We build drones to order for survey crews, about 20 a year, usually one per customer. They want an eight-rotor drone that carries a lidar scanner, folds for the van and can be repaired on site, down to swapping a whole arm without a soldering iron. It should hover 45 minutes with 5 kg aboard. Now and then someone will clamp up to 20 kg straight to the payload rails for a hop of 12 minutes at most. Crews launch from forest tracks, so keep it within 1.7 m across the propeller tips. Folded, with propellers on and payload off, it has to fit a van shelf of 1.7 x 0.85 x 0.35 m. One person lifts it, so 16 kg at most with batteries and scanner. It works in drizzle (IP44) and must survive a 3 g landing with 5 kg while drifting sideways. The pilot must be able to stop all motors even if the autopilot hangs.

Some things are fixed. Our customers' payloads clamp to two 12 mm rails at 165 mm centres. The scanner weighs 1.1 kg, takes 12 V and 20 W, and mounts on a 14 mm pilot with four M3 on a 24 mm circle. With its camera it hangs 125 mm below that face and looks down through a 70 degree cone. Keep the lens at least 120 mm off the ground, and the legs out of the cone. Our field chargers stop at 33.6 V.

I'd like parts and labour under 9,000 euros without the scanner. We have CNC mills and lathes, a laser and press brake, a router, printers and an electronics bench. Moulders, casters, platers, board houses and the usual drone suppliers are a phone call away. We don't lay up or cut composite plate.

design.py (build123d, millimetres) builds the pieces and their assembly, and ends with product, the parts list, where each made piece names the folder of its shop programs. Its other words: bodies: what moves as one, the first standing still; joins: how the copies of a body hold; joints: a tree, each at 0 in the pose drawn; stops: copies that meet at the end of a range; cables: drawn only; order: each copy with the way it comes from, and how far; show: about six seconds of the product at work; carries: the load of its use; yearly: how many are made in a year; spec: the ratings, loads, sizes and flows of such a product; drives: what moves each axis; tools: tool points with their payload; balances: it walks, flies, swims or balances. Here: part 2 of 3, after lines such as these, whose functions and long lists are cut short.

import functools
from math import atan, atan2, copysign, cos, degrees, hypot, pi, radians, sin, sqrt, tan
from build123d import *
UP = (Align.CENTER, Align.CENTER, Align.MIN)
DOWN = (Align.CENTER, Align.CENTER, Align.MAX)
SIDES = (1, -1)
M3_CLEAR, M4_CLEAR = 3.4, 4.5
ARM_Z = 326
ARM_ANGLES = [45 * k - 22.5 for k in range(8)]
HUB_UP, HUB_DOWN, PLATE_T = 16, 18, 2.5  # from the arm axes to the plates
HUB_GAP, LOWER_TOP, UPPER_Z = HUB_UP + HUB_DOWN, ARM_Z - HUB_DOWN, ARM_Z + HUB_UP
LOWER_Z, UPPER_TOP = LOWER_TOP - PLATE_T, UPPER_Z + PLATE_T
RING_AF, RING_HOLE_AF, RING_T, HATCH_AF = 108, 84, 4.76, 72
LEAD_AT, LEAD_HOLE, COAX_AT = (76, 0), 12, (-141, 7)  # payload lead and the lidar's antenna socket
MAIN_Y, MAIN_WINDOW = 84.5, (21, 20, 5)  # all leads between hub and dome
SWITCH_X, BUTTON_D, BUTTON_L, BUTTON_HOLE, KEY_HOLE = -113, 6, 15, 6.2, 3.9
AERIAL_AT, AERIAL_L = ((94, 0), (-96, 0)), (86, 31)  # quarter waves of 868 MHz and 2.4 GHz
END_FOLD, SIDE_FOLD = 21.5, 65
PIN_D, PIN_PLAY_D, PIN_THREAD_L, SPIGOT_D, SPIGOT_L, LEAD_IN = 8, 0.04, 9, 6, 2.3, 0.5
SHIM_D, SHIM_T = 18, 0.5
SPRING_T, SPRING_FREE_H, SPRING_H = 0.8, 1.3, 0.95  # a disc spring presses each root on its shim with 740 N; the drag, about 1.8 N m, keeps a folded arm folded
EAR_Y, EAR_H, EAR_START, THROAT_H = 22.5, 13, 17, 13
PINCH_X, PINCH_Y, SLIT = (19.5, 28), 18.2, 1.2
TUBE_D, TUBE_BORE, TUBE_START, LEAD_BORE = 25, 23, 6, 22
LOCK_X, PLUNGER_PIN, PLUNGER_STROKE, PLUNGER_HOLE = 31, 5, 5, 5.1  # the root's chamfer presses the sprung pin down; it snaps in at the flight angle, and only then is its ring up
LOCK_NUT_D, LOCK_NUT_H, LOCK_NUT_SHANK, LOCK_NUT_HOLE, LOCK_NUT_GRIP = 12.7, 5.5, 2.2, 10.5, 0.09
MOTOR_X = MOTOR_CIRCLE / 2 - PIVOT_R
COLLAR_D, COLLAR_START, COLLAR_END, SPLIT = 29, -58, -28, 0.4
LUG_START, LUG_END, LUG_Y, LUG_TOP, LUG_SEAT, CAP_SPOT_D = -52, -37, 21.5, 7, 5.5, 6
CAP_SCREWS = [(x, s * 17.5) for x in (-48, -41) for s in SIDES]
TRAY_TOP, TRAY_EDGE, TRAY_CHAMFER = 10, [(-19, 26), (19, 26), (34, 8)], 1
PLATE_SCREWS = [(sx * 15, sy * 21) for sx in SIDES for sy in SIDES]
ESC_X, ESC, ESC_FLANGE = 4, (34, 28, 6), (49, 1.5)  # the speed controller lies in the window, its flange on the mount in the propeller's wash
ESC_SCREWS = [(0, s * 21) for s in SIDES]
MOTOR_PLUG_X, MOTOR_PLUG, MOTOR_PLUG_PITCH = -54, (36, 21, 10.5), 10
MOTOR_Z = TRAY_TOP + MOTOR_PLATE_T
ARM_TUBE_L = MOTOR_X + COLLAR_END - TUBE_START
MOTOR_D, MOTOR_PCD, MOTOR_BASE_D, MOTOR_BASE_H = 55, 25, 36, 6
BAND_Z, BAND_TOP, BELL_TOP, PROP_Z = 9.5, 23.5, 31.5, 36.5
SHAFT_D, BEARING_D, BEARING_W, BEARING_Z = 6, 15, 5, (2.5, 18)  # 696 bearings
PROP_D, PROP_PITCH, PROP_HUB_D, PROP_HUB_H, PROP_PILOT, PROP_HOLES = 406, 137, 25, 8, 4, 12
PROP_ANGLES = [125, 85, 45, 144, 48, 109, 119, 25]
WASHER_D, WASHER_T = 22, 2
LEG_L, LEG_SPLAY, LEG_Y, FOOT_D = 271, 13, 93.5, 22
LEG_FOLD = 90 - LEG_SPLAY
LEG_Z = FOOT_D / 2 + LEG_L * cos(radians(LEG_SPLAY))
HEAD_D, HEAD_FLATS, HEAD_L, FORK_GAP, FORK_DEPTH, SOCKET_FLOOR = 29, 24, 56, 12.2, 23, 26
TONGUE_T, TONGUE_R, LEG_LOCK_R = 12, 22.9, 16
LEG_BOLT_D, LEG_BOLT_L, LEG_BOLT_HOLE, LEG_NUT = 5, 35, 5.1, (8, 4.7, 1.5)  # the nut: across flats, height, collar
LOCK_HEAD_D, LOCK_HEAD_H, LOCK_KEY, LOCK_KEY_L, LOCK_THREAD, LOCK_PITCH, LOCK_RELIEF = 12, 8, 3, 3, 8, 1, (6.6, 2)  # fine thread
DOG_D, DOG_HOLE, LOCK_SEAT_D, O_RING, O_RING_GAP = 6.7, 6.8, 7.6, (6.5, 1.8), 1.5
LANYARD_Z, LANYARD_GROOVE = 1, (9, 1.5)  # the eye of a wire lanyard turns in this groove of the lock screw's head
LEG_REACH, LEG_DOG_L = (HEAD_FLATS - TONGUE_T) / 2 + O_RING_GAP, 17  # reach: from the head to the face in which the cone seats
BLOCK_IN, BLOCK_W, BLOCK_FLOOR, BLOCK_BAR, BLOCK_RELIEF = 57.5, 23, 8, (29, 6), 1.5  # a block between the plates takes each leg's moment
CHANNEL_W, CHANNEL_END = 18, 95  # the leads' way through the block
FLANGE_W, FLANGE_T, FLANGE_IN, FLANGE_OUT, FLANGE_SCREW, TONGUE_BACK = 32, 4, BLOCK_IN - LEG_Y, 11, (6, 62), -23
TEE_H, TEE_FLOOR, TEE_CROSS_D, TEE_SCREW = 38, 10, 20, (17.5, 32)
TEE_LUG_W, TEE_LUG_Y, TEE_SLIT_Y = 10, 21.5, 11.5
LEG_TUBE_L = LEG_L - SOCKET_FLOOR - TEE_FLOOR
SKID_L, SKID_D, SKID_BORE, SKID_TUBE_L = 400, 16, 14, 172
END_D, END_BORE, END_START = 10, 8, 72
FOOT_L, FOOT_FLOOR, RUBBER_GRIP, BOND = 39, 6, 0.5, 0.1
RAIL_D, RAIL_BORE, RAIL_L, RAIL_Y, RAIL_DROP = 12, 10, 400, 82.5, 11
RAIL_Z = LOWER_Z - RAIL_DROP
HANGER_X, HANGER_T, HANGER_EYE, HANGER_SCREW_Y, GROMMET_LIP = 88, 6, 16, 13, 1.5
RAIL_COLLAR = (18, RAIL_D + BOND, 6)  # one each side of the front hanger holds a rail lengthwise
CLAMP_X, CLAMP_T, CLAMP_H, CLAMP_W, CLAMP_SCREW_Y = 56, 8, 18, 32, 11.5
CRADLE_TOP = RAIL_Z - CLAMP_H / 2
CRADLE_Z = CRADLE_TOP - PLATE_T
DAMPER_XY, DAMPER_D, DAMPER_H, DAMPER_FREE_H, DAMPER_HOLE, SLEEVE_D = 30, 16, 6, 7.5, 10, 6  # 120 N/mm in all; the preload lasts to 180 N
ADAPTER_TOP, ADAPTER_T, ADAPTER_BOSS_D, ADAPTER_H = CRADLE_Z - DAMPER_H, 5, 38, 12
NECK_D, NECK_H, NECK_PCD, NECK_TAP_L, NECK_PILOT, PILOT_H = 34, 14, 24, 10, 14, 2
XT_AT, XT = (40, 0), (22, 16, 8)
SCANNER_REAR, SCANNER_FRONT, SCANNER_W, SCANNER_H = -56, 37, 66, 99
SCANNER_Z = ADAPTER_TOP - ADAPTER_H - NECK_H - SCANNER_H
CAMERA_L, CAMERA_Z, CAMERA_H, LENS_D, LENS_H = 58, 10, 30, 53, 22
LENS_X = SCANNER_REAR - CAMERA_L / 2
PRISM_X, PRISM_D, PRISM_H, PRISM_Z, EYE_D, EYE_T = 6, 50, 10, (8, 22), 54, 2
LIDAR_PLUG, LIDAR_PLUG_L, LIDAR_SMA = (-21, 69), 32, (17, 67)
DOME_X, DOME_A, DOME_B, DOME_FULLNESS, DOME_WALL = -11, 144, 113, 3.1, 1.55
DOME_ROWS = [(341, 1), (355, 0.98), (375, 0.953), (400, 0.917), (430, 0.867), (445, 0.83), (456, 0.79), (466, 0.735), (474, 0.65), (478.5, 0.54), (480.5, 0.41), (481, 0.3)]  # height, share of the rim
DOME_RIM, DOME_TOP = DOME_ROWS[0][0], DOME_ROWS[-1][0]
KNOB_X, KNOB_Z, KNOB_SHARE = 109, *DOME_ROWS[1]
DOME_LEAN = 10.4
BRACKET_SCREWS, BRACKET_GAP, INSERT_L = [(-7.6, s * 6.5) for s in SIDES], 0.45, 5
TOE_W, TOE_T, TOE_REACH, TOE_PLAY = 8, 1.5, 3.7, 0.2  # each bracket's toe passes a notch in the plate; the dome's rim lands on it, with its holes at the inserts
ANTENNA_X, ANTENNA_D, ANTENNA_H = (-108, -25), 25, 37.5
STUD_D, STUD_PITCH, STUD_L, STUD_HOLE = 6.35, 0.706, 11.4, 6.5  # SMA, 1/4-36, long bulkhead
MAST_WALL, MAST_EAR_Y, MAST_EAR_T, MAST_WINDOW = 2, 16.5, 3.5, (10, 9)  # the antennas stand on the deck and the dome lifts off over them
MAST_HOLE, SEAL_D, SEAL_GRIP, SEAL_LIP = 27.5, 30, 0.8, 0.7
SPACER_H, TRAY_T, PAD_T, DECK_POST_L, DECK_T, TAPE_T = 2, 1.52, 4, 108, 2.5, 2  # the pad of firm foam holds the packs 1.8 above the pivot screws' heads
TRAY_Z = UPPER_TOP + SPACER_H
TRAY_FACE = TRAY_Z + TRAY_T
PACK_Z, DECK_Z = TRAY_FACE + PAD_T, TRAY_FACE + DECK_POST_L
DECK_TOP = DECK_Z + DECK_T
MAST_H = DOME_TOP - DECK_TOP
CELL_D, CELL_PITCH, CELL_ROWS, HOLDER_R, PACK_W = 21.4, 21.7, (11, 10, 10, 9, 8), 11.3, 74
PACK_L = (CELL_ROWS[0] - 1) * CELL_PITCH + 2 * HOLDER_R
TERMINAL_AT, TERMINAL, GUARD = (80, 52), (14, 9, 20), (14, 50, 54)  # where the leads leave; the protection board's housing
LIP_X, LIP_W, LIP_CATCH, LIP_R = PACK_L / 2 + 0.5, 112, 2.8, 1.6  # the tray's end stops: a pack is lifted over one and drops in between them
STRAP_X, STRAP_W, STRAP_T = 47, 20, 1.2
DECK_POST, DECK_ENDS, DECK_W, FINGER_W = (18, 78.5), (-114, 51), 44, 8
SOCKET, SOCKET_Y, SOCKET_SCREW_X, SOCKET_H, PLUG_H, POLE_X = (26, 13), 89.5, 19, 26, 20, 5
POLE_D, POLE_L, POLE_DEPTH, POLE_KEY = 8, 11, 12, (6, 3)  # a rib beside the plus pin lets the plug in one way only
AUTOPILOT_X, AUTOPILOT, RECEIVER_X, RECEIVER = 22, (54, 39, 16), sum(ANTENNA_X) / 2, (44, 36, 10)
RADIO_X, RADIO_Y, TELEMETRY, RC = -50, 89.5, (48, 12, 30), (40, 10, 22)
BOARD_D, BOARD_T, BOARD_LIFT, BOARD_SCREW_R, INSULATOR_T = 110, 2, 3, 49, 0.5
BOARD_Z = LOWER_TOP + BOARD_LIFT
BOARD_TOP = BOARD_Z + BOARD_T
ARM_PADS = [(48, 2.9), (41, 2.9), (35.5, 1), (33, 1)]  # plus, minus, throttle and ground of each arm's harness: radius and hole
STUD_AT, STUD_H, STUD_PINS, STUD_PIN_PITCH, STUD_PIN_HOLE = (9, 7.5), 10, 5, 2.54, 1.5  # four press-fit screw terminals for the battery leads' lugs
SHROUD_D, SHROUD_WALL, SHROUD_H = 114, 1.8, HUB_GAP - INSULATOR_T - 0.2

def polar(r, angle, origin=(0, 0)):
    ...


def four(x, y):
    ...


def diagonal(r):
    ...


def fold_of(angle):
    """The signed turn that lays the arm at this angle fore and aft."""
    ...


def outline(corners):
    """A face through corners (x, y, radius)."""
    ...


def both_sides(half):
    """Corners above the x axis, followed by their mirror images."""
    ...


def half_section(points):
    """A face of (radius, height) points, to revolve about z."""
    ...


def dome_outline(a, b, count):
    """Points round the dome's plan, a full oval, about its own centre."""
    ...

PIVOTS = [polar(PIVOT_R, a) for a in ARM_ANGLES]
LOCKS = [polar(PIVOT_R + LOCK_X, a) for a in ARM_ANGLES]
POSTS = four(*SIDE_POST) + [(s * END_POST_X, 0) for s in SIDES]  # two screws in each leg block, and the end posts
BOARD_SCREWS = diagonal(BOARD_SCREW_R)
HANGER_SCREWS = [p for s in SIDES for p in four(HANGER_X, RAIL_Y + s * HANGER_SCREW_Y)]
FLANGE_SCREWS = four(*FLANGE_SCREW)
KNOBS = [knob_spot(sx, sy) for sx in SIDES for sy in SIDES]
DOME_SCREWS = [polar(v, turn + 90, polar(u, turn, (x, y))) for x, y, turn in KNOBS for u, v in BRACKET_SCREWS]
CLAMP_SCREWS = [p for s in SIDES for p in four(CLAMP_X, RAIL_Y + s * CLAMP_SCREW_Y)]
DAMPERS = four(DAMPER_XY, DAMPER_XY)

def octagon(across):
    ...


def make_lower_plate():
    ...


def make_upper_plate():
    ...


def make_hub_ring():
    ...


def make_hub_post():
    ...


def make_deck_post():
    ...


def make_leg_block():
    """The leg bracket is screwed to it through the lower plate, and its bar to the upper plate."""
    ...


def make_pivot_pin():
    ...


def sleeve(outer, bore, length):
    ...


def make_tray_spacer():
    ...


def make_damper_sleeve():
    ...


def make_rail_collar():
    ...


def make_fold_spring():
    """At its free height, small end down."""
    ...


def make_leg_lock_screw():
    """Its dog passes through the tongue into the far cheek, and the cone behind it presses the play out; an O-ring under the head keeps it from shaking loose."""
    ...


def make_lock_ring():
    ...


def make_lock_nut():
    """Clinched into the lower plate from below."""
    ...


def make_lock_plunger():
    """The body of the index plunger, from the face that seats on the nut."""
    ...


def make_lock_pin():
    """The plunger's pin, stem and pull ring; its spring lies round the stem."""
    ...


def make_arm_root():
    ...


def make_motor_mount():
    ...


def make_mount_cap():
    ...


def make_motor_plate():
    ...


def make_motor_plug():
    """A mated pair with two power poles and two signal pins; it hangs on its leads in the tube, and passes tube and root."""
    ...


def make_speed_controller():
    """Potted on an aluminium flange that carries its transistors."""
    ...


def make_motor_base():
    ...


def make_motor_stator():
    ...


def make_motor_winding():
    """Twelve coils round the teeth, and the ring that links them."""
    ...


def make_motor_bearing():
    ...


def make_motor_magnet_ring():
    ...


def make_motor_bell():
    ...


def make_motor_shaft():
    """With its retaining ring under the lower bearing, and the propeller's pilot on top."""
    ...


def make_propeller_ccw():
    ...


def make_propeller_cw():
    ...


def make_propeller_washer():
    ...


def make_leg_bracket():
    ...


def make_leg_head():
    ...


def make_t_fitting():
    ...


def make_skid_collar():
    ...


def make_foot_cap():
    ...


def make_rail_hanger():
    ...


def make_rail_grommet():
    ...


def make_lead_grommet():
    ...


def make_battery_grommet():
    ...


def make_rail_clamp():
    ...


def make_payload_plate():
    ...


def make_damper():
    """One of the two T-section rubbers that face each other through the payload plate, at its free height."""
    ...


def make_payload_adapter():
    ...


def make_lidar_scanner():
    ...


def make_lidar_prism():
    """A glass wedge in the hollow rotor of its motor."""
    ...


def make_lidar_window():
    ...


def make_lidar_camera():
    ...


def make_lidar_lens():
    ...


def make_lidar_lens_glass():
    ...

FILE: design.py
def make_lidar_plug():
    with BuildPart() as plug:
        revolve(half_section([(0, 0), (4.7, 0), (4.7, 16), (4, 17), (4, 22), (2.8, LIDAR_PLUG_L - 2), (0, LIDAR_PLUG_L - 2)]), Axis.Z)
    return plug.part


def make_payload_plug():
    with BuildPart() as plug:
        with BuildSketch(Plane.YZ):
            Rectangle(*XT[1:], align=(Align.CENTER, Align.MAX))
        extrude(amount=XT[0] / 2, both=True)
        chamfer(plug.edges().filter_by(Axis.X).group_by(Axis.Y)[0], 2)
    return plug.part


# ---------------------------------------------------------------- dome


@functools.cache
def dome_body(inset):
    """The solid within the dome's skin, set in by inset (out, if negative); about the dome's centre at the floor."""
    sections, mean = [], (DOME_A + DOME_B) / 2
    for k, (z, share) in enumerate(DOME_ROWS):
        (z0, s0), (z1, s1) = DOME_ROWS[max(k - 1, 0)], DOME_ROWS[min(k + 1, len(DOME_ROWS) - 1)]
        lean = atan2((s0 - s1) * mean, z1 - z0)
        height = z - inset * sin(lean) if k else z - (inset > 0)
        points = dome_outline(DOME_A * share - inset * cos(lean), DOME_B * share - inset * cos(lean), 40)
        sections.append(Wire([Edge.make_spline([Vector(x, y, height) for x, y in points], periodic=True, parameters=list(range(41)))]))
    return Solid.make_loft(sections)


def knob_plane(x, y, turn):
    lean = radians(DOME_LEAN)
    return Plane((x, y, KNOB_Z), z_dir=(*polar(cos(lean), turn), sin(lean)))


@functools.cache
def make_dome():
    with BuildPart() as dome:
        add(dome_body(0))
        add(dome_body(DOME_WALL), mode=Mode.SUBTRACT)
        with Locations(*[knob_plane(x - DOME_X, y, turn) for x, y, turn in KNOBS]):
            Cylinder(2, 12, mode=Mode.SUBTRACT)
        with Locations(*[(x - DOME_X, 0, DOME_TOP) for x in ANTENNA_X]):  # both lie behind the middle, so that the dome goes on one way only
            Cylinder(MAST_HOLE / 2, 80, mode=Mode.SUBTRACT)
    return dome.part


def mast_seal(x):
    """U-section edging round a hole in the dome; it wipes the antenna and its mast."""
    with BuildPart() as seal:
        with Locations((x - DOME_X, 0, DOME_TOP - 40)):
            add(sleeve(SEAL_D, ANTENNA_D - SEAL_GRIP, 50))
        add(dome_body(-SEAL_LIP), mode=Mode.INTERSECT)
        add(dome_body(DOME_WALL + SEAL_LIP), mode=Mode.SUBTRACT)
        add(make_dome(), mode=Mode.SUBTRACT)
    return seal.part


def make_rear_mast_seal():
    return mast_seal(ANTENNA_X[0])


def make_front_mast_seal():
    return mast_seal(ANTENNA_X[1])


def make_dome_bracket():
    """Stands on the upper plate, with the thumb screw's seat on the dome at x = 0."""
    face = Plane((0, 0, KNOB_Z - UPPER_TOP), z_dir=(cos(radians(DOME_LEAN)), 0, sin(radians(DOME_LEAN)))).offset(-DOME_WALL - BRACKET_GAP)
    with BuildPart() as bracket:
        extrude(Plane.YZ.offset(-11.5) * outline([(-10, 0, 0), (10, 0, 0), (10, 10, 2), (4, 16, 2), (-4, 16, 2), (-10, 10, 2)]), 7.8)
        rim, back = DOME_RIM - TOE_PLAY - UPPER_TOP, -TOE_REACH
        toe = [(back, rim - TOE_T, 0.5), (TOE_REACH, rim - TOE_T, 0.5), (TOE_REACH, rim, 0), (-0.8, rim, 0.5), (-0.8, 2, 0), (back - 1, 6, 0), (back - 1, 0, 0), (back, 0, 0)]
        extrude(Plane.XZ * outline(toe), TOE_W / 2, both=True)
        with Locations(face):
            Cylinder(4, 6, align=DOWN)
            Hole(2, 14)
        with Locations(*BRACKET_SCREWS):
            Cylinder(1.15, 8.5, align=UP, mode=Mode.SUBTRACT)
    return bracket.part


def make_antenna_mast():
    """Open below, where the antenna's nut and its plug go in before the mast is screwed to the deck."""
    r = ANTENNA_D / 2
    with BuildPart() as mast:
        Cylinder(r, MAST_H, align=UP)
        with BuildSketch():
            SlotCenterToCenter(2 * MAST_EAR_Y, 8, rotation=90)
        extrude(amount=MAST_EAR_T)
        Cylinder(r - MAST_WALL, MAST_H - MAST_WALL, align=UP, mode=Mode.SUBTRACT)
        Box(ANTENNA_D, *MAST_WINDOW, align=(Align.MIN, Align.CENTER, Align.MIN), mode=Mode.SUBTRACT)
        Hole(STUD_HOLE / 2)
        with GridLocations(0, 2 * MAST_EAR_Y, 1, 2):
            Hole(M3_CLEAR / 2)
    return mast.part


def make_antenna():
    r = ANTENNA_D / 2
    with BuildPart() as antenna:
        Cylinder(r, ANTENNA_H, align=UP)
        fillet(antenna.edges().sort_by(Axis.Z)[-1], 3)
        chamfer(antenna.edges().sort_by(Axis.Z)[0], 0.6)
        Cylinder(STUD_D / 2, STUD_L, align=DOWN)
    return antenna.part


def aerial(length):
    """A rubber whip that hangs from its bulkhead stud."""
    with BuildPart() as whip:
        revolve(Plane.XZ * outline([(0, STUD_L, 0), (STUD_D / 2, STUD_L, 0), (STUD_D / 2, 0, 0), (5, 0, 0), (5, -10, 1), (3, -16, 1), (2.5, -length, 2), (0, -length, 0)]), Axis.Z)
    return whip.part


def make_telemetry_aerial():
    return aerial(AERIAL_L[0])


def make_control_aerial():
    return aerial(AERIAL_L[1])


def make_coax_adapter():
    """An SMA socket at each end."""
    with BuildPart() as adapter:
        Cylinder(STUD_D / 2, STUD_L, align=DOWN)
        Cylinder(STUD_D / 2, 9, align=UP)
        with BuildSketch():
            RegularPolygon(4, 6, major_radius=False)
        extrude(amount=2)
    return adapter.part


def make_thumb_screw():
    with BuildPart() as screw:
        Cylinder(4, 4.5, align=UP)
        fillet(screw.edges().sort_by(Axis.Z)[-1], 1.5)
        Cylinder(1.5, 8, align=DOWN)
    return screw.part


# ---------------------------------------------------------------- battery and electrics

DECK_HOLES = four(*DECK_POST)
TRAY_HOLES = DECK_HOLES + four(SOCKET_SCREW_X, SOCKET_Y)
MAST_SCREWS = [(x, s * MAST_EAR_Y) for x in ANTENNA_X for s in SIDES]
LIP_H = PACK_Z + LIP_CATCH - TRAY_Z


def bay_windows():
    """Through tray and pad: the hatch over the power board's terminals, and a window toward each end."""
    with BuildSketch() as windows:
        add(octagon(HATCH_AF))
        for start, end in ((DOME_X - LIP_X + 14, -82), (78, DOME_X + LIP_X - 14)):
            with Locations(((start + end) / 2, 0)):
                RectangleRounded(end - start, 84, 6)
    return windows.sketch


def battery_tray_plan(reach=LIP_X - LIP_R):
    """The floor, as far as the bends of its lips, or to the ends of the flat blank."""
    shoulder, side, lip = LIP_X - 8, PACK_W, LIP_W / 2
    half = [(DOME_X + reach, lip, 0), (DOME_X + shoulder, lip, 2), (DOME_X + shoulder - 6, side - 2, 4), (70, side + 2, 6), (60, side + 7, 4), (36, side + 7, 4), (26, 98, 4), (-77, 98, 6),
            (-92, side, 6), (DOME_X - shoulder + 6, side - 2, 4), (DOME_X - shoulder, lip, 2), (DOME_X - reach, lip, 0)]
    with BuildSketch() as plan:
        add(outline(both_sides(half)))
        add(bay_windows(), mode=Mode.SUBTRACT)
        with Locations(*four(STRAP_X, PACK_W + 1)):
            SlotOverall(STRAP_W + 4, 3.4, mode=Mode.SUBTRACT)
        with Locations((0, MAIN_Y), (0, -MAIN_Y)):
            RectangleRounded(*MAIN_WINDOW, mode=Mode.SUBTRACT)
        for places, d in ((PIVOTS, M4_CLEAR), (TRAY_HOLES, M3_CLEAR)):
            with Locations(*places):
                Circle(d / 2, mode=Mode.SUBTRACT)
    return plan.sketch


def make_battery_tray():
    bend, outer = LIP_X - LIP_R, LIP_X + TRAY_T
    with BuildPart() as tray:
        extrude(battery_tray_plan(), TRAY_T)
        for s in SIDES:
            lip = [(bend - 1, 0, 0), (outer, 0, LIP_R + TRAY_T), (outer, LIP_H, 0), (LIP_X, LIP_H, 0), (LIP_X, TRAY_T, LIP_R), (bend - 1, TRAY_T, 0)]
            extrude(Plane.XZ * outline([(DOME_X + s * x, z, r) for x, z, r in lip]), LIP_W / 2, both=True)
    return tray.part


def grip_pad_plan():
    with BuildSketch() as plan:
        with Locations((DOME_X, 0)):
            RectangleRounded(2 * LIP_X - 12, 2 * PACK_W - 6, 22)
        add(bay_windows(), mode=Mode.SUBTRACT)
        for x, y in PIVOTS:
            with Locations((x, y + copysign(4, y) * (abs(y) > abs(x)))):
                SlotOverall(19 if abs(y) > abs(x) else 11, 10, rotation=90, mode=Mode.SUBTRACT)
    return plan.sketch


def make_grip_pad():
    with BuildPart() as pad:
        extrude(grip_pad_plan(), PAD_T)
    return pad.part


def cell_rows():
    """(count, height of the axes) of each row: nested where the counts differ by one, else stacked."""
    rows, z = [], HOLDER_R
    for k, count in enumerate(CELL_ROWS):
        z += 0 if k == 0 else CELL_PITCH if count == CELL_ROWS[k - 1] else CELL_PITCH * sqrt(3) / 2
        rows.append((count, z))
    return rows


PACK_H = cell_rows()[-1][1] + HOLDER_R


def make_battery_pack():
    """48 cells of up to 21.4 x 71 mm between two holders on a square foot; the protection board's housing on one end, and the block where the leads leave."""
    rows = cell_rows()
    ends = [((rows[k][0] - 1) * CELL_PITCH / 2, rows[k][1]) for k in (0, 2, 4)]
    with BuildPart() as pack:
        with BuildSketch(Plane.XZ):
            for count, z in rows:
                with Locations((0, z)), GridLocations(CELL_PITCH, 0, count, 1):
                    Circle(CELL_D / 2)
        extrude(amount=PACK_W / 2 - 1.5, both=True)
        with BuildSketch(Plane.XZ.offset(PACK_W / 2 - 4), Plane.XZ.offset(-PACK_W / 2 + 4)):
            Polygon(*ends, *[(-x, z) for x, z in reversed(ends)], align=None)
            offset(amount=HOLDER_R)
        extrude(amount=4, both=True)
        for end in (0, -1):
            chamfer(pack.edges().group_by(Axis.Y)[end], 1.4)
        Box(PACK_L, PACK_W, HOLDER_R - 3, align=UP)
        with Locations((PACK_L / 2, 1 - PACK_W / 2, 0)):
            Box(*GUARD, align=(Align.MAX, Align.MIN, Align.MIN))
        with Locations((TERMINAL_AT[0], PACK_W / 2, TERMINAL_AT[1])):
            Box(*TERMINAL, align=(Align.CENTER, Align.MIN, Align.CENTER))
    return pack.part


def make_battery_strap():
    height = PACK_Z + PACK_H - TRAY_Z
    with BuildPart() as strap:
        with BuildSketch(Plane.YZ):
            with Locations((0, height / 2)):
                RectangleRounded(2 * (PACK_W + STRAP_T), height + 2 * STRAP_T, STRAP_T)
                Rectangle(2 * PACK_W, height, mode=Mode.SUBTRACT)
        extrude(amount=STRAP_W / 2, both=True)
    return strap.part


def make_battery_socket():
    with BuildPart() as socket:
        with BuildSketch():
            RectangleRounded(2 * SOCKET_SCREW_X + 8, SOCKET[1], 4)
        extrude(amount=7)
        with BuildSketch():
            RectangleRounded(*SOCKET, 3)
        extrude(amount=SOCKET_H)
        with GridLocations(2 * SOCKET_SCREW_X, 0, 2, 1):
            Hole(1.5)
        with Locations((0, 0, SOCKET_H)), GridLocations(2 * POLE_X, 0, 2, 1):
            Hole(POLE_D / 2, POLE_DEPTH)
        with Locations((POLE_X, 0, SOCKET_H)):
            Box(*POLE_KEY, POLE_DEPTH, align=(Align.MIN, Align.CENTER, Align.MAX), mode=Mode.SUBTRACT)
    return socket.part


def make_battery_plug():
    with BuildPart() as plug:
        with BuildSketch():
            RectangleRounded(*SOCKET, 3)
        extrude(amount=PLUG_H)
        with GridLocations(2 * POLE_X, 0, 2, 1):
            Cylinder(POLE_D / 2, POLE_L, align=DOWN)
        with Locations((POLE_X, 0, 0)):
            Box(*POLE_KEY, POLE_L, align=(Align.MIN, Align.CENTER, Align.MAX))
    return plug.part


def deck_plan():
    """A spine with two fingers on each side; the leads come up between them."""
    (rear, front), (x, y), side, w = DECK_ENDS, DECK_POST, DECK_W / 2, FINGER_W / 2
    half = [(front, side, 4), (x + w, side, 6), (x + w, y + w, 3.5), (x - w, y + w, 3.5), (x - w, side, 6), (w - x, side, 6), (w - x, y + w, 3.5), (-x - w, y + w, 3.5), (-x - w, side, 10), (rear, side, 5)]
    with BuildSketch() as plan:
        add(outline(both_sides(half)))
        with Locations((AUTOPILOT_X, 0), (RECEIVER_X, 0)):
            RectangleRounded(34, 20, 5, mode=Mode.SUBTRACT)
    return plan.sketch


def make_avionics_deck():
    with BuildPart() as deck:
        extrude(deck_plan(), DECK_T)
        for places, d in ((DECK_HOLES, M3_CLEAR), (MAST_SCREWS, 3)):
            with Locations(*places):
                Hole(d / 2)
    return deck.part


def autopilot_pad_plan():
    with BuildSketch() as plan:
        RectangleRounded(AUTOPILOT[0] - 4, AUTOPILOT[1] - 4, 3)
        RectangleRounded(AUTOPILOT[0] - 24, AUTOPILOT[1] - 22, 3, mode=Mode.SUBTRACT)
    return plan.sketch


def make_autopilot_pad():
    with BuildPart() as pad:
        extrude(autopilot_pad_plan(), TAPE_T)
    return pad.part


def case(size, sockets):
    """A small electronics case with a row of latching sockets in both ends."""
    with BuildPart() as box:
        Box(*size, align=UP)
        fillet(box.edges().filter_by(Axis.Z), 2)
        chamfer(box.faces().sort_by(Axis.Z)[-1].edges(), 0.8)
        with Locations((0, 0, size[2] / 2)), GridLocations(size[0], size[1] / (sockets + 0.5), 2, sockets):
            Box(2, size[1] / (sockets + 2), 4, mode=Mode.SUBTRACT)
    return box.part


def make_autopilot():
    return case(AUTOPILOT, 4)


def make_gnss_receiver():
    return case(RECEIVER, 3)


def make_telemetry_radio():
    return case(TELEMETRY, 1)


def make_control_receiver():
    return case(RC, 1)


def make_power_board():
    with BuildPart() as board:
        Cylinder(BOARD_D / 2, BOARD_T, align=UP)
        with Locations(*BOARD_SCREWS):
            Hole(1.6)
        for r, d in ARM_PADS:
            with PolarLocations(r, len(ARM_ANGLES), ARM_ANGLES[0]):
                Hole(d / 2)
        with Locations(*four(*STUD_AT)), GridLocations(STUD_PIN_PITCH, STUD_PIN_PITCH, STUD_PINS, STUD_PINS):
            Hole(STUD_PIN_HOLE / 2)
    return board.part


def insulator_plan():
    with BuildSketch() as plan:
        Circle(SHROUD_D / 2)
        with Locations(*BOARD_SCREWS):
            Circle(3.4, mode=Mode.SUBTRACT)
    return plan.sketch


def make_board_insulator():
    """Keeps the board's solder joints from the plate, and spray from the board."""
    with BuildPart() as film:
        extrude(insulator_plan(), INSULATOR_T)
    return film.part


def make_board_shroud():
    """Walls the power board in between the plates. The leads are laid in its notches, which are then filled with silicone."""
    with BuildPart() as shroud:
        add(sleeve(SHROUD_D, SHROUD_D - 2 * SHROUD_WALL, SHROUD_H))
        for count, first, width, sill in ((len(ARM_ANGLES), ARM_ANGLES[0], 9, 9), (2, 90, CHANNEL_W, BLOCK_FLOOR), (2, 0, 12, 4.5)):
            with Locations((0, 0, sill)), PolarLocations(SHROUD_D / 2, count, first):
                Box(10, width, SHROUD_H, align=UP, mode=Mode.SUBTRACT)
    return shroud.part


def make_arming_button():
    with BuildPart() as button:
        revolve(half_section([(0, -BUTTON_L), (2.5, -BUTTON_L), (2.5, -8), (BUTTON_D / 2, -8), (BUTTON_D / 2, 0), (5, 0), (5, 1.5), (4, 2.5), (2.5, 2.5), (2.5, 5), (0, 5)]), Axis.Z)
    return button.part


# ---------------------------------------------------------------- standard parts


def screw(d, length, head_d, head_h, crown, key):
    with BuildPart() as part:
        revolve(half_section([(0, -length), (0.39 * d, -length), (d / 2, 0.12 * d - length), (d / 2, 0), (head_d / 2, 0), *crown, (0, head_h)]), Axis.Z)
        with BuildSketch(Plane.XY.offset(head_h)):
            RegularPolygon(key / 2, 6, major_radius=False)
        extrude(amount=-0.55 * head_h, mode=Mode.SUBTRACT)
    return part.part


def cap_screw(d, length):
    """ISO 4762."""
    head, key = {3: (5.5, 2.5), 4: (7, 3)}[d]
    return screw(d, length, head, d, [(head / 2, 0.9 * d), (0.45 * head, d)], key)


def button_screw(d, length):
    """ISO 7380."""
    head, key, h = 1.9 * d, {3: 2, 4: 2.5, 5: 3}[d], 0.55 * d
    return screw(d, length, head, h, [(head / 2, 0.15 * h), (0.45 * head, 0.4 * h), (0.22 * head, h)], key)


def make_tapping_screw():
    with BuildPart() as part:
        revolve(half_section([(0, -9.5), (0.3, -9.5), (1.45, -7.2), (1.45, 0), (2.75, 0), (2.75, 1.4), (1.8, 2.4), (0, 2.4)]), Axis.Z)
    return part.part


def nut(d, across, height, collar=0):
    with BuildPart() as part:
        with BuildSketch():
            RegularPolygon(across / 2, 6, major_radius=False)
        extrude(amount=height)
        if collar:
            Cylinder(0.47 * across, height + collar, align=UP)
        Hole(d / 2)
    return part.part


def make_insert():
    with BuildPart() as insert:
        Cylinder(2, INSERT_L, align=DOWN)
        Hole(1.5)
    return insert.part


# ---------------------------------------------------------------- places

FLIP = Rot(180, 0, 0)
ALONG_X = Rot(0, 90, 0)
ARMS = [Location((*p, ARM_Z), (0, 0, a)) for p, a in zip(PIVOTS, ARM_ANGLES)]
TIPS = [arm * Pos(MOTOR_X, 0, 0) for arm in ARMS]
MOTORS = [tip * Pos(0, 0, MOTOR_Z) for tip in TIPS]
ROTORS = [motor * Rot(0, 0, blade - a) for motor, blade, a in zip(MOTORS, PROP_ANGLES, ARM_ANGLES)]
HALVES = [Rot(0, 0, 0), Rot(0, 0, 180)]  # left, right
HIPS = [half * Pos(0, LEG_Y, LEG_Z) for half in HALVES]
LEGS = [Location((0, s * LEG_Y, LEG_Z), (s * LEG_SPLAY, 0, 0)) for s in SIDES]
ARM_LOCKS = [arm * Pos(LOCK_X, 0, LOWER_Z - LOCK_NUT_H - ARM_Z) for arm in ARMS]
FORKS = [leg * half for leg, half in zip(LEGS, reversed(HALVES))]  # nut and lock lie clear of the key holes
LEG_PINS = [fork * Pos(TONGUE_T / 2 + LEG_REACH, 0, -LEG_LOCK_R) * ALONG_X for fork in FORKS]
SKIDS = [leg * Pos(0, 0, -LEG_L) for leg in LEGS]
SKID_ENDS = [skid * half * ALONG_X for skid in SKIDS for half in HALVES]
ACROSS_RAIL = Plane.YZ.location
HANGERS = [half * Pos(s * HANGER_X, RAIL_Y, RAIL_Z) * ACROSS_RAIL for half in HALVES for s in SIDES]
CLAMPS = [half * Pos(s * CLAMP_X, RAIL_Y, RAIL_Z) for half in HALVES for s in SIDES]
LIDAR = Pos(0, 0, SCANNER_Z)
BRACKETS = [Location((x, y, UPPER_TOP), (0, 0, turn)) for x, y, turn in KNOBS]
PACKS = [Pos(DOME_X, 0, PACK_Z) * half * Pos(0, PACK_W / 2, 0) for half in HALVES]
SOCKETS = [half * Pos(0, SOCKET_Y, TRAY_FACE) for half in HALVES]  # the right one is turned round like its pack
MASTS = [Pos(x, 0, DECK_TOP) * half for x, half in zip(ANTENNA_X, HALVES)]
COLLAR_X = [HANGER_X + s * (HANGER_T / 2 + GROMMET_LIP + RAIL_COLLAR[2] / 2) for s in (-1, 1)]


if __name__ == "__main__":
    root, pin, motor_plug, shim = make_arm_root(), make_pivot_pin(), make_motor_plug(), sleeve(SHIM_D, PIN_D + 0.2, SHIM_T)
    arm_tube, mount, cap, motor_plate = sleeve(TUBE_D, TUBE_BORE, ARM_TUBE_L), make_motor_mount(), make_mount_cap(), make_motor_plate()
    base, stator, winding, bearing = make_motor_base(), make_motor_stator(), make_motor_winding(), make_motor_bearing()
    magnet_ring, bell, shaft = make_motor_magnet_ring(), make_motor_bell(), make_motor_shaft()
    ccw, cw, prop_washer = make_propeller_ccw(), make_propeller_cw(), make_propeller_washer()
    plunger, lock_pin, lock_nut, fold_spring = make_lock_plunger(), make_lock_pin(), make_lock_nut(), make_fold_spring()
    leg_lock, lock_ring, leg_block, rail_collar = make_leg_lock_screw(), make_lock_ring(), make_leg_block(), make_rail_collar()
    hub_post, deck_post, tray_spacer, battery_grommet = make_hub_post(), make_deck_post(), make_tray_spacer(), make_battery_grommet()
    bracket, head, tee, skid_collar, foot_cap = make_leg_bracket(), make_leg_head(), make_t_fitting(), make_skid_collar(), make_foot_cap()
    leg_tube, skid_tube, end_tube = sleeve(TUBE_D, TUBE_BORE, LEG_TUBE_L), sleeve(SKID_D, SKID_BORE, SKID_TUBE_L), sleeve(END_D, END_BORE, SKID_L / 2 - FOOT_FLOOR - END_START)
    rail, hanger, grommet, clamp = sleeve(RAIL_D, RAIL_BORE, RAIL_L), make_rail_hanger(), make_rail_grommet(), make_rail_clamp()
    damper, damper_sleeve, prism = make_damper(), make_damper_sleeve(), make_lidar_prism()
    pack, strap, socket, plug, mast = make_battery_pack(), make_battery_strap(), make_battery_socket(), make_battery_plug(), make_antenna_mast()
    controller, board_spacer = make_speed_controller(), sleeve(6, 3.2, BOARD_LIFT)
    dome_bracket, thumb_screw, antenna, tapping = make_dome_bracket(), make_thumb_screw(), make_antenna(), make_tapping_screw()
    insert, m4_washer, damper_washer = make_insert(), sleeve(9, 4.3, 0.8), sleeve(DAMPER_D, 4.3, 1)
    leg_bolt, leg_nut, stud_nut = button_screw(LEG_BOLT_D, LEG_BOLT_L), nut(LEG_BOLT_D, *LEG_NUT), nut(STUD_D, 8, 2.4)
    m3 = {length: cap_screw(3, length) for length in (8, 10, 12, 14, 20)}
    m3_button = {length: button_screw(3, length) for length in (6, 8, 12, 16)}
    m4_button = {length: button_screw(4, length) for length in (8, 10, 20)}

    assembly = Compound(children=[
        Pos(0, 0, LOWER_Z) * make_lower_plate(),  # Lower plate-1
        Pos(0, 0, UPPER_Z) * make_upper_plate(),  # Upper plate-1
        Pos(0, 0, LOWER_Z - RING_T) * make_hub_ring(),  # Hub ring-1
        Pos(*LEAD_AT, LOWER_Z + PLATE_T / 2) * make_lead_grommet(),  # Lead grommet-1
        Pos(*COAX_AT, UPPER_TOP) * make_coax_adapter(),  # Coax adapter-1
        *[Pos(0, s * MAIN_Y, UPPER_Z + PLATE_T / 2) * battery_grommet for s in SIDES],  # Battery grommet
        *[Pos(*p, LOWER_TOP) * hub_post for p in POSTS[4:]],  # Hub post
        *[Pos(0, 0, LOWER_TOP) * half * leg_block for half in HALVES],  # Leg block
        *[Pos(*p, UPPER_TOP) * m3_button[8] for p in POSTS],  # Post screw
        *[Pos(*p, LOWER_Z) * FLIP * m3_button[8] for p in POSTS[4:]],  # Post screw
        *[Pos(*p, LOWER_TOP + HUB_GAP / 2) * pin for p in PIVOTS],  # Pivot pin
        *[Pos(*p, LOWER_Z) * FLIP * m4_washer for p in PIVOTS],  # Pivot washer
        *[Pos(*p, LOWER_Z - 0.8) * FLIP * m4_button[8] for p in PIVOTS],  # Lower pivot screw
        *[Pos(*p, TRAY_FACE) * m4_button[10] for p in PIVOTS],  # Upper pivot screw
        *[Pos(*p, LOWER_TOP) * shim for p in PIVOTS],  # Shim
        *[Pos(*p, UPPER_Z - SPRING_H) * fold_spring for p in PIVOTS],  # Fold spring
        *[Pos(*p, LOWER_Z) * lock_nut for p in LOCKS],  # Lock nut
        *[place * plunger for place in ARM_LOCKS],  # Lock plunger
        *[place * lock_pin for place in ARM_LOCKS],  # Lock pin
        *[place * leg_lock for place in LEG_PINS],  # Leg lock screw
        *[place * Pos(0, 0, -O_RING_GAP / 2) * lock_ring for place in LEG_PINS],  # Lock ring
        *[arm * root for arm in ARMS],  # Arm root
        *[arm * Pos(x, PINCH_Y, -EAR_H / 2) * FLIP * m3[12] for arm in ARMS for x in PINCH_X],  # Root screw
        *[arm * Pos(TUBE_START, 0, 0) * ALONG_X * arm_tube for arm in ARMS],  # Arm tube
        *[tip * Pos(MOTOR_PLUG_X, 0, 0) * motor_plug for tip in TIPS],  # Motor plug
        *[tip * mount for tip in TIPS[:2]],  # Front motor mount
        *[tip * mount for tip in TIPS[2:]],  # Motor mount
        *[tip * FLIP * cap for tip in TIPS[:2]],  # Front mount cap
        *[tip * FLIP * cap for tip in TIPS[2:]],  # Mount cap
        *[tip * FLIP * Pos(*p, LUG_SEAT) * m3[12] for tip in TIPS for p in CAP_SCREWS],  # Cap screw
        *[tip * Pos(0, 0, TRAY_TOP) * motor_plate for tip in TIPS],  # Motor plate
        *[motor * Pos(*p) * m3[10] for motor in MOTORS for p in PLATE_SCREWS],  # Plate screw

        *[tip * Pos(*p, TRAY_TOP) * FLIP * m3[8] for tip in TIPS for p in diagonal(MOTOR_PCD / 2)],  # Motor screw
        *[tip * Pos(0, 0, SPLIT) * controller for tip in TIPS],  # Speed controller
        *[tip * Pos(*p, SPLIT - ESC_FLANGE[1]) * FLIP * m3_button[8] for tip in TIPS for p in ESC_SCREWS],  # Controller screw
        *[motor * base for motor in MOTORS],  # Motor base
        *[motor * stator for motor in MOTORS],  # Motor stator
        *[motor * winding for motor in MOTORS],  # Motor winding
        *[motor * Pos(0, 0, z) * bearing for motor in MOTORS for z in BEARING_Z],  # Motor bearing
        *[rotor * magnet_ring for rotor in ROTORS],  # Motor magnet ring
        *[rotor * bell for rotor in ROTORS],  # Motor bell
        *[rotor * shaft for rotor in ROTORS],  # Motor shaft
        *[rotor * Pos(0, 0, PROP_Z) * ccw for rotor in ROTORS[::2]],  # Propeller CCW
        *[rotor * Pos(0, 0, PROP_Z) * cw for rotor in ROTORS[1::2]],  # Propeller CW
        *[rotor * Pos(0, 0, PROP_Z + PROP_HUB_H) * prop_washer for rotor in ROTORS],  # Propeller washer
        *[rotor * Pos(s * PROP_HOLES / 2, 0, PROP_Z + PROP_HUB_H + WASHER_T) * m3_button[16] for rotor in ROTORS for s in SIDES],  # Propeller screw
        *[hip * bracket for hip in HIPS],  # Leg bracket
        *[Pos(*p, LOWER_Z - FLANGE_T) * FLIP * m3[14] for p in POSTS[:4]],  # Outer bracket screw
        *[Pos(*p, LOWER_Z - FLANGE_T) * FLIP * m3[14] for p in FLANGE_SCREWS],  # Inner bracket screw
        *[fork * head for fork in FORKS],  # Leg head
        *[fork * Pos(-HEAD_FLATS / 2, 0, 0) * Rot(0, -90, 0) * leg_bolt for fork in FORKS],  # Leg bolt
        *[fork * Pos(HEAD_FLATS / 2, 0, 0) * ALONG_X * leg_nut for fork in FORKS],  # Leg nut
        *[skid * Pos(0, 0, TEE_FLOOR) * leg_tube for skid in SKIDS],  # Leg tube
        *[place * tee for place in SKIDS],  # T-fitting
        *[place * Pos(-TEE_LUG_W / 2, -TEE_SCREW[0], TEE_SCREW[1]) * Rot(0, -90, 0) * m3[10] for place in SKIDS],  # Pinch screw
        *[skid * Pos(-SKID_TUBE_L / 2, 0, 0) * ALONG_X * skid_tube for skid in SKIDS],  # Skid tube
        *[end * Pos(0, 0, SKID_TUBE_L / 2) * skid_collar for end in SKID_ENDS],  # Skid collar
        *[end * Pos(0, 0, END_START) * end_tube for end in SKID_ENDS],  # Skid end tube
        *[end * Pos(0, 0, SKID_L / 2 - FOOT_L) * foot_cap for end in SKID_ENDS],  # Foot cap
        *[half * Pos(-RAIL_L / 2, RAIL_Y, RAIL_Z) * ALONG_X * rail for half in HALVES],  # Rail
        *[place * hanger for place in HANGERS],  # Rail hanger
        *[place * grommet for place in HANGERS],  # Rail grommet
        *[Pos(x - RAIL_COLLAR[2] / 2, s * RAIL_Y, RAIL_Z) * ALONG_X * rail_collar for s in SIDES for x in COLLAR_X],  # Rail collar
        *[Pos(*p, LOWER_TOP) * m3_button[8] for p in HANGER_SCREWS],  # Hanger screw
        *[place * ACROSS_RAIL * clamp for place in CLAMPS],  # Rail clamp
        *[Pos(*p, CRADLE_Z) * FLIP * m3[20] for p in CLAMP_SCREWS[:4]],  # Clamp screw
        *[Pos(*p, CRADLE_Z) * FLIP * m3[10] for p in CLAMP_SCREWS[4:]],  # Payload plate screw
        Pos(0, 0, CRADLE_Z) * make_payload_plate(),  # Payload plate-1
        *[Pos(*p) * side * damper for side in (Pos(0, 0, CRADLE_Z) * FLIP, Pos(0, 0, CRADLE_TOP)) for p in DAMPERS],  # Damper
        *[Pos(*p, ADAPTER_TOP) * damper_sleeve for p in DAMPERS],  # Damper sleeve
        *[Pos(*p, CRADLE_TOP + DAMPER_H) * damper_washer for p in DAMPERS],  # Damper washer
        *[Pos(*p, CRADLE_TOP + DAMPER_H + 1) * m4_button[20] for p in DAMPERS],  # Damper bolt
        Pos(0, 0, ADAPTER_TOP) * make_payload_adapter(),  # Payload adapter-1
        *[Pos(*p, ADAPTER_TOP) * m3[20] for p in diagonal(NECK_PCD / 2)],  # Neck screw
        LIDAR * make_lidar_scanner(),  # Lidar scanner-1
        *[LIDAR * Pos(PRISM_X, 0, z) * half * prism for z, half in zip(PRISM_Z, HALVES)],  # Lidar prism
        LIDAR * Pos(PRISM_X, 0, 0) * make_lidar_window(),  # Lidar window-1
        LIDAR * Pos(LENS_X, 0, CAMERA_Z) * make_lidar_camera(),  # Lidar camera-1
        LIDAR * Pos(LENS_X, 0, CAMERA_Z) * make_lidar_lens(),  # Lidar lens-1
        LIDAR * Pos(LENS_X, 0, CAMERA_Z - LENS_H + 3) * make_lidar_lens_glass(),  # Lidar lens glass-1
        LIDAR * Pos(SCANNER_REAR - 2, *LIDAR_PLUG) * Rot(0, -90, 0) * make_lidar_plug(),  # Lidar plug-1
        Pos(*XT_AT, CRADLE_Z) * Rot(0, 0, 90) * make_payload_plug(),  # Payload plug-1
        Pos(0, 0, LOWER_TOP) * make_board_insulator(),  # Board insulator-1
        Pos(0, 0, BOARD_Z) * make_power_board(),  # Power board-1
        *[Pos(*p, LOWER_TOP) * board_spacer for p in BOARD_SCREWS],  # Board spacer
        *[Pos(*p, BOARD_TOP) * m3_button[12] for p in BOARD_SCREWS],  # Board screw
        Pos(0, 0, LOWER_TOP + INSULATOR_T) * make_board_shroud(),  # Board shroud-1
        Pos(SWITCH_X, 0, LOWER_Z) * FLIP * make_arming_button(),  # Arming button-1
        Pos(SWITCH_X, 0, LOWER_TOP) * nut(BUTTON_D, 10, 3),  # Button nut-1
        *[Pos(*p, UPPER_TOP) * tray_spacer for p in PIVOTS],  # Tray spacer
        Pos(0, 0, TRAY_Z) * make_battery_tray(),  # Battery tray-1
        Pos(0, 0, TRAY_FACE) * make_grip_pad(),  # Grip pad-1
        *[place * pack for place in PACKS],  # Battery pack
        *[Pos(s * STRAP_X, 0, TRAY_Z) * strap for s in SIDES],  # Battery strap
        *[place * socket for place in SOCKETS],  # Battery socket
        *[place * Pos(0, 0, SOCKET_H) * plug for place in SOCKETS],  # Battery plug
        *[Pos(*p, TRAY_Z) * FLIP * m3_button[8] for p in TRAY_HOLES],  # Tray screw
        *[Pos(*p, TRAY_FACE) * deck_post for p in DECK_HOLES],  # Deck post
        Pos(0, 0, DECK_Z) * make_avionics_deck(),  # Avionics deck-1
        *[Pos(*p, DECK_TOP) * m3_button[8] for p in DECK_HOLES],  # Deck screw
        Pos(AUTOPILOT_X, 0, DECK_TOP) * make_autopilot_pad(),  # Autopilot pad-1
        Pos(AUTOPILOT_X, 0, DECK_TOP + TAPE_T) * make_autopilot(),  # Autopilot-1
        Pos(RECEIVER_X, 0, DECK_TOP) * make_gnss_receiver(),  # GNSS receiver-1
        Pos(RADIO_X, RADIO_Y, TRAY_FACE) * make_telemetry_radio(),  # Telemetry radio-1
        Pos(RADIO_X, -RADIO_Y, TRAY_FACE) * make_control_receiver(),  # Control receiver-1
        Pos(DOME_X, 0, 0) * make_dome(),  # Dome-1
        *[place * dome_bracket for place in BRACKETS],  # Dome bracket
        *[Pos(*p, UPPER_Z) * FLIP * tapping for p in DOME_SCREWS],  # Dome bracket screw
        *[knob_plane(*k).location * Pos(0, 0, -DOME_WALL - BRACKET_GAP) * insert for k in KNOBS],  # Insert
        *[knob_plane(*k).location * thumb_screw for k in KNOBS],  # Thumb screw
        Pos(DOME_X, 0, 0) * make_rear_mast_seal(),  # Rear mast seal-1
        Pos(DOME_X, 0, 0) * make_front_mast_seal(),  # Front mast seal-1
        *[place * mast for place in MASTS],  # Antenna mast
        *[Pos(*p, DECK_TOP + MAST_EAR_T) * m3_button[6] for p in MAST_SCREWS],  # Mast screw
        *[place * Pos(0, 0, MAST_H) * antenna for place in MASTS],  # Antenna
        Pos(*AERIAL_AT[0], LOWER_Z) * make_telemetry_aerial(),  # Telemetry aerial-1
        Pos(*AERIAL_AT[1], LOWER_Z) * make_control_aerial(),  # Control aerial-1
        *[place * Pos(0, 0, MAST_H - MAST_WALL) * FLIP * stud_nut for place in MASTS],  # Antenna nut
        *[Pos(*p, LOWER_TOP) * stud_nut for p in AERIAL_AT],  # Antenna nut
        Pos(*COAX_AT, UPPER_Z) * FLIP * stud_nut,  # Antenna nut-5
    ])


# ---------------------------------------------------------------- bodies, joints, cables and order

NUMBERS = range(1, len(ARMS) + 1)
LEG_NAMES = ["left leg", "right leg"]
SEALS, ON_TRAY = ["Rear mast seal-1", "Front mast seal-1"], ["Grip pad-1", "Telemetry radio-1", "Control receiver-1"]
END_NEIGHBOUR = {3: 2, 4: 5, 7: 6, 8: 1}  # the end arm that folds before each side arm
LEG_FREE, LEG_OUT = 18 * 360, 24 * 360
ABOVE, BELOW, FORWARD, AFT, RIGHT = [0, 0, 1], [0, 0, -1], [1, 0, 0], [-1, 0, 0], [0, -1, 0]


def copies(piece, n, each=1):
    """The copies of a piece that belong to the n-th of several like assemblies."""
    return [f"{piece}-{each * (n - 1) + k + 1}" for k in range(each)]


def every(piece, count):
    return copies(piece, 1, count)


def point(place, *at):
    return [round(v, 3) for v in (place * Pos(*at)).position]


def way(place, *along):
    return [round(v, 5) for v in (place * Pos(*along)).position - place.position]


def mount_of(n):
    return f"Front motor mount-{n}" if n <= 2 else f"Motor mount-{n - 2}"


def cap_of(n):
    return f"Front mount cap-{n}" if n <= 2 else f"Mount cap-{n - 2}"


def propeller_of(n):
    return f"Propeller {'CCW' if n % 2 else 'CW'}-{(n + 1) // 2}"


def motor_still(n):
    return [f"Motor base-{n}", f"Motor stator-{n}", f"Motor winding-{n}", *copies("Motor bearing", n, 2)]


def motor_turning(n):
    return [f"Motor magnet ring-{n}", f"Motor bell-{n}", f"Motor shaft-{n}"]


def spin_of(n):
    return 1 if n % 2 else -1


def parked(n):
    """The turn that lays a propeller along its arm."""
    return (ARM_ANGLES[n - 1] - PROP_ANGLES[n - 1]) * spin_of(n) % 180


def free_to_fold(n):
    first = END_NEIGHBOUR.get(n)
    before = {**free_to_fold(first), f"arm {first}": END_FOLD} if first else {}
    return {**before, f"rotor {n}": parked(n), f"arm lock {n}": PLUNGER_STROKE}


def put(names, side, travel=25):
    return {"put": [names] if isinstance(names, str) else list(names), "from": side, "travel": travel}


def lead(d, colour, *points):
    """A cable on the frame through ((x, y, z), direction) points."""
    return {"d": d, "finish": f"{colour} rubber", "through": [["frame", list(at), list(along)] for at, along in points]}


bodies, joints, stops, joins, drives, cables, arm_steps, leg_steps, rail_steps = {"frame": []}, [], [], [], [], [], [], [], []

for n, arm, tip, angle in zip(NUMBERS, ARMS, TIPS, ARM_ANGLES):
    name, fold, out = f"arm {n}", fold_of(angle), way(arm, 1, 0, 0)
    bodies[name] = [f"Arm root-{n}", *copies("Root screw", n, 2), f"Arm tube-{n}", f"Motor plug-{n}", mount_of(n), cap_of(n), *copies("Cap screw", n, 4),
                    f"Motor plate-{n}", *copies("Plate screw", n, 4), *copies("Motor screw", n, 4), *motor_still(n), f"Speed controller-{n}", *copies("Controller screw", n, 2)]
    bodies[f"rotor {n}"] = [*motor_turning(n), propeller_of(n), f"Propeller washer-{n}", *copies("Propeller screw", n, 2)]
    bodies[f"arm lock {n}"], plunger_unit = [f"Lock pin-{n}"], [f"Lock plunger-{n}", f"Lock pin-{n}"]
    joints += [
        {"name": f"arm lock {n}", "type": "slide", "on": "frame", "moves": f"arm lock {n}", "at": [*LOCKS[n - 1], LOWER_Z], "axis": BELOW, "range": [0, PLUNGER_STROKE], "holds_by": plunger_unit},
        {"name": name, "type": "hinge", "on": "frame", "moves": name, "at": point(arm, 0, 0, 0), "axis": [0, 0, copysign(1, fold)], "range": [0, abs(fold)],
         "after": free_to_fold(n), "holds_by": [f"Fold spring-{n}", f"Arm root-{n}"]},  # at the flight angle the lock pin holds it as well
        {"name": f"rotor {n}", "type": "hinge", "on": name, "moves": f"rotor {n}", "at": point(tip, 0, 0, MOTOR_Z + BAND_TOP), "axis": [0, 0, spin_of(n)]}]
    stops += [{"joint": name, "at": at, "between": [f"Arm root-{n}", "Upper plate-1"]} for at in (0, abs(fold))]
    stops += [{"joint": f"arm lock {n}", "at": at, "between": plunger_unit} for at in (0, PLUNGER_STROKE)]
    drives += [{"joint": f"rotor {n}", "by": [f"Motor stator-{n}", f"Motor magnet ring-{n}"], "rated": 0.6, "peak": 1.35, "speed": 9300 * 6}]
    joins += [[f"Arm root-{n}", f"Arm tube-{n}", "clamp"], [mount_of(n), f"Arm tube-{n}", "clamp"], [f"Lock nut-{n}", "Lower plate-1", "press"]]
    arm_steps += [  # root and mount are clamped with their flat faces on one surface plate, which sets the motor upright
        {"group": f"motor head {n}", "steps": [{"put": [mount_of(n)]}, put(f"Motor plate-{n}", ABOVE), put(copies("Plate screw", n, 4), ABOVE),
                                               put(motor_still(n) + motor_turning(n), ABOVE), put(copies("Motor screw", n, 4), BELOW),
                                               put(f"Speed controller-{n}", BELOW), put(copies("Controller screw", n, 2), BELOW)]},
        {"group": name, "steps": [{"put": [f"Arm root-{n}"]}, put(f"Arm tube-{n}", out, 45), put(copies("Root screw", n, 2), BELOW), put(f"Motor plug-{n}", out, 50),
                                  put(f"@motor head {n}", ABOVE), put(cap_of(n), BELOW), put(copies("Cap screw", n, 4), BELOW)]}]

for n, name, hip, leg in zip((1, 2), LEG_NAMES, HIPS, FORKS):
    along, down, lock = way(hip, 1, 0, 0), way(leg, 0, 0, -1), f"Leg lock screw-{n}"
    back, ends = way(hip, -1, 0, 0), (2 * n - 1, 2 * n)
    bodies[name] = [f"{piece}-{n}" for piece in ("Leg head", "Leg bolt", "Leg nut", "Leg tube", "T-fitting", "Pinch screw", "Skid tube")]
    bodies[name] += [f"{piece}-{k}" for piece in ("Skid collar", "Skid end tube", "Foot cap") for k in ends]
    bodies[f"{name} lock"] = [lock, f"Lock ring-{n}"]
    joints += [
        {"name": name, "type": "hinge", "on": "frame", "moves": name, "at": point(hip, 0, 0, 0), "axis": along, "range": [0, LEG_FOLD],
         "after": {f"{name} lock": LEG_FREE}, "holds_by": [lock, f"Leg bracket-{n}"], "lifted": True},
        {"name": f"{name} lock", "type": "screw", "on": name, "moves": f"{name} lock", "at": point(leg, HEAD_FLATS / 2, 0, -LEG_LOCK_R), "axis": back,
         "pitch": LOCK_PITCH, "range": [0, LEG_OUT], "comes_out": True}]
    stops += [{"joint": name, "at": at, "between": [f"Leg head-{n}", f"Leg bracket-{n}"]} for at in (0, LEG_FOLD)]
    joins += [[f"Leg tube-{n}", f"Leg head-{n}", "glue"], [f"T-fitting-{n}", f"Leg tube-{n}", "clamp"], [f"Skid tube-{n}", f"T-fitting-{n}", "glue"]]
    steps = [{"put": [f"T-fitting-{n}"]}, put(f"Skid tube-{n}", along, 120)]
    for k, side in zip(ends, (FORWARD, AFT)):
        joins += [[f"Skid collar-{k}", f"Skid tube-{n}", "glue"], [f"Skid end tube-{k}", f"Skid collar-{k}", "glue"], [f"Foot cap-{k}", f"Skid end tube-{k}", "press"],
                  [f"Rail grommet-{k}", f"Rail-{n}", "press"], [f"Rail clamp-{k}", f"Rail-{n}", "clamp"]]
        steps += [put(f"Skid collar-{k}", side), put(f"Skid end tube-{k}", side, 40), put(f"Foot cap-{k}", side, 45)]
    steps += [put(f"Leg tube-{n}", way(leg, 0, 0, 1), 40), put(f"Leg head-{n}", way(leg, 0, 0, 1), 40), put(f"Pinch screw-{n}", AFT)]
    leg_steps += [{"group": name, "steps": steps}, put(f"@{name}", down, 60), put(f"Leg bolt-{n}", along, LEG_BOLT_L + 5), put(f"Leg nut-{n}", back, 17),
                  {"group": f"{name} lock", "steps": [{"put": [lock]}, put(f"Lock ring-{n}", along, 30)]}, put(f"@{name} lock", back, 30)]
    steps = [{"put": [f"Rail-{n}"]}, put(f"Leg bracket-{n}", along, RAIL_L / 2 + 25)]
    for k, side in zip(ends, (along, back)):
        rail_steps += [{"group": f"hanger {k}", "steps": [{"put": [f"Rail hanger-{k}"]}, put(f"Rail grommet-{k}", side, 12)]}]
        collars = copies("Rail collar", n, 2) if side[0] > 0 else []
        steps += [put(names, side, RAIL_L / 2) for names in (f"Rail clamp-{k}", *collars[:1], f"@hanger {k}", *collars[1:])]
        joins += [[collar, f"Rail-{n}", "glue"] for collar in collars]
    rail_steps += [{"group": f"rail {n}", "steps": steps}, put(f"@rail {n}", BELOW)]
    joins += [[f"Battery plug-{n}", f"Battery socket-{n}", "press"]]  # plugged in by hand and held by its sprung contacts
    joins += [[f"Battery strap-{k}", f"Battery pack-{n}", "tie"] for k in (1, 2)]  # drawn tight and closed by hook and loop
    cables.append({"d": 0.8, "finish": "stainless steel", "through": [  # the lock screw's lanyard, with its other eye round the leg bolt's nut
        [f"{name} lock", point(LEG_PINS[n - 1], 0, 0, LANYARD_Z + LANYARD_GROOVE[1] / 2), way(leg, 0, 1, 0)],
        [name, point(leg, HEAD_FLATS / 2 + 5, 20, -LEG_LOCK_R / 2), way(leg, 0, 0, 1)], [name, point(leg, HEAD_FLATS / 2 + 1, LEG_NUT[0] / 2, 0), way(leg, 0, -1, 0)]]})

for n, z, turn, rpm in zip((1, 2), PRISM_Z, SIDES, (7300, 4700)):
    bodies[f"prism {n}"] = [f"Lidar prism-{n}"]
    joints += [{"name": f"prism {n}", "type": "hinge", "on": "frame", "moves": f"prism {n}", "at": [PRISM_X, 0, SCANNER_Z + z + PRISM_H / 2], "axis": [0, 0, turn]}]
    drives += [{"joint": f"prism {n}", "by": ["Lidar scanner-1", f"Lidar prism-{n}"], "rated": 0.01, "peak": 0.03, "speed": rpm * 6}]

joins += [[f"Insert-{n}", f"Dome bracket-{n}", "press"] for n in range(1, 5)]  # knurled and melted in
joins += [[seal, "Dome-1", "glue"] for seal in SEALS] + [["Board shroud-1", "Board insulator-1", "glue"]]
joins += [["Payload plug-1", "Payload plate-1", "glue"]]  # of the plug pair only the payload's half is bonded
joins += [["Autopilot pad-1", "Avionics deck-1", "glue"], ["Autopilot-1", "Autopilot pad-1", "glue"], ["GNSS receiver-1", "Avionics deck-1", "glue"],
          ["Board insulator-1", "Lower plate-1", "glue"], *[[piece, "Battery tray-1", "glue"] for piece in ON_TRAY]]  # double-sided tape

LIDAR_UNIT = ["Lidar scanner-1", *every("Lidar prism", 2), "Lidar window-1", "Lidar camera-1", "Lidar lens-1", "Lidar lens glass-1", "Lidar plug-1"]
KNOB_WAYS = [list(knob_plane(*k).z_dir) for k in KNOBS]

# Every fixed screw in a metal thread gets medium thread-locker.
# The eight arm harnesses are soldered to the power board on the bench, and each one's plug is drawn through its root and tube before the arm goes on its pin.
# The battery sockets come with their leads; the lugs are fed through the leg blocks and bolted to the board's terminals through the hatch.
# Both red lugs go to the front terminals, so the right socket's leads cross, red over black.
order = [
    {"put": ["Lower plate-1"]}, put(["Arming button-1", *every("Lock nut", 8), "Telemetry aerial-1", "Control aerial-1"], BELOW, 30),
    put(["Button nut-1", *copies("Antenna nut", 2, 2), "Lead grommet-1", "Board insulator-1"], ABOVE),
    *rail_steps, put(every("Hanger screw", 8), ABOVE),
    put([*every("Hub post", 2), *every("Leg block", 2), *every("Pivot pin", 8), *every("Board spacer", 4)], ABOVE),
    put([*every("Outer bracket screw", 4), *every("Inner bracket screw", 4), "Post screw-7", "Post screw-8", *every("Pivot washer", 8), "Hub ring-1"], BELOW, 18),
    put(every("Lower pivot screw", 8), BELOW, 18), put("Board shroud-1", ABOVE, 45), put("Power board-1", ABOVE, 45),
    put([*every("Board screw", 4), *every("Shim", 8)], ABOVE, 45), *arm_steps, *[put(f"@arm {n}", ABOVE, 45) for n in NUMBERS], put(every("Fold spring", 8), ABOVE),
    *[step for n, side in enumerate(KNOB_WAYS, 1) for step in [{"group": f"bracket {n}", "steps": [{"put": [f"Dome bracket-{n}"]}, put(f"Insert-{n}", side, 10)]}]],
    {"group": "lid", "steps": [{"put": ["Upper plate-1"]}, put(["Coax adapter-1", *every("Battery grommet", 2)], ABOVE), *[put(f"@bracket {n}", ABOVE) for n in range(1, 5)],
                               put([*every("Dome bracket screw", 8), "Antenna nut-5"], BELOW)]},
    put("@lid", ABOVE), put([*every("Post screw", 6), *every("Tray spacer", 8)], ABOVE),
    {"group": "tray", "steps": [{"put": ["Battery tray-1"]}, put([*every("Deck post", 4), *every("Battery socket", 2), *ON_TRAY], ABOVE), put(every("Tray screw", 8), BELOW)]},
    put("@tray", ABOVE), put(every("Upper pivot screw", 8), ABOVE),
    *[{"group": f"mast {n}", "steps": [{"put": [f"Antenna mast-{n}"]}, put(f"Antenna-{n}", ABOVE), put(f"Antenna nut-{n}", BELOW)]} for n in (1, 2)],
    put("Avionics deck-1", ABOVE), put("@mast 1", ABOVE), put("@mast 2", ABOVE),
    put([*every("Deck screw", 4), *every("Mast screw", 4), "Autopilot pad-1", "GNSS receiver-1"], ABOVE, 70), put("Autopilot-1", ABOVE),
    *leg_steps, *[put([f"Lock plunger-{n}", f"Lock pin-{n}"], BELOW) for n in NUMBERS],
    {"group": "payload", "steps": [
        {"put": ["Payload adapter-1"]}, put(LIDAR_UNIT, BELOW), put([*every("Neck screw", 4), *every("Damper sleeve", 4)], ABOVE), put(every("Damper", 4), ABOVE),
        put("Payload plate-1", ABOVE), put(copies("Damper", 2, 4), ABOVE), put(every("Damper washer", 4), ABOVE), put(every("Damper bolt", 4), ABOVE), put("Payload plug-1", FORWARD)]},
    put("@payload", BELOW, 40), put([*every("Clamp screw", 4), *every("Payload plate screw", 4)], BELOW),
    {"group": "cover", "steps": [{"put": ["Dome-1"]}, put(SEALS, ABOVE)]},
    *[{"put": [f"Battery pack-{n}"], "path": [[0, 0, LIP_CATCH + 0.3], [s * 260, 0, 0]]} for n, s in zip((1, 2), SIDES)],
    {"put": every("Battery strap", 2), "in_place": "tied"}, put(every("Battery plug", 2), ABOVE),
    put("@cover", ABOVE, 190), *[put(f"Thumb screw-{n}", side, 12) for n, side in enumerate(KNOB_WAYS, 1)],
    put([propeller_of(n) for n in NUMBERS], ABOVE), put(every("Propeller washer", 8), ABOVE), put(every("Propeller screw", 16), ABOVE)]
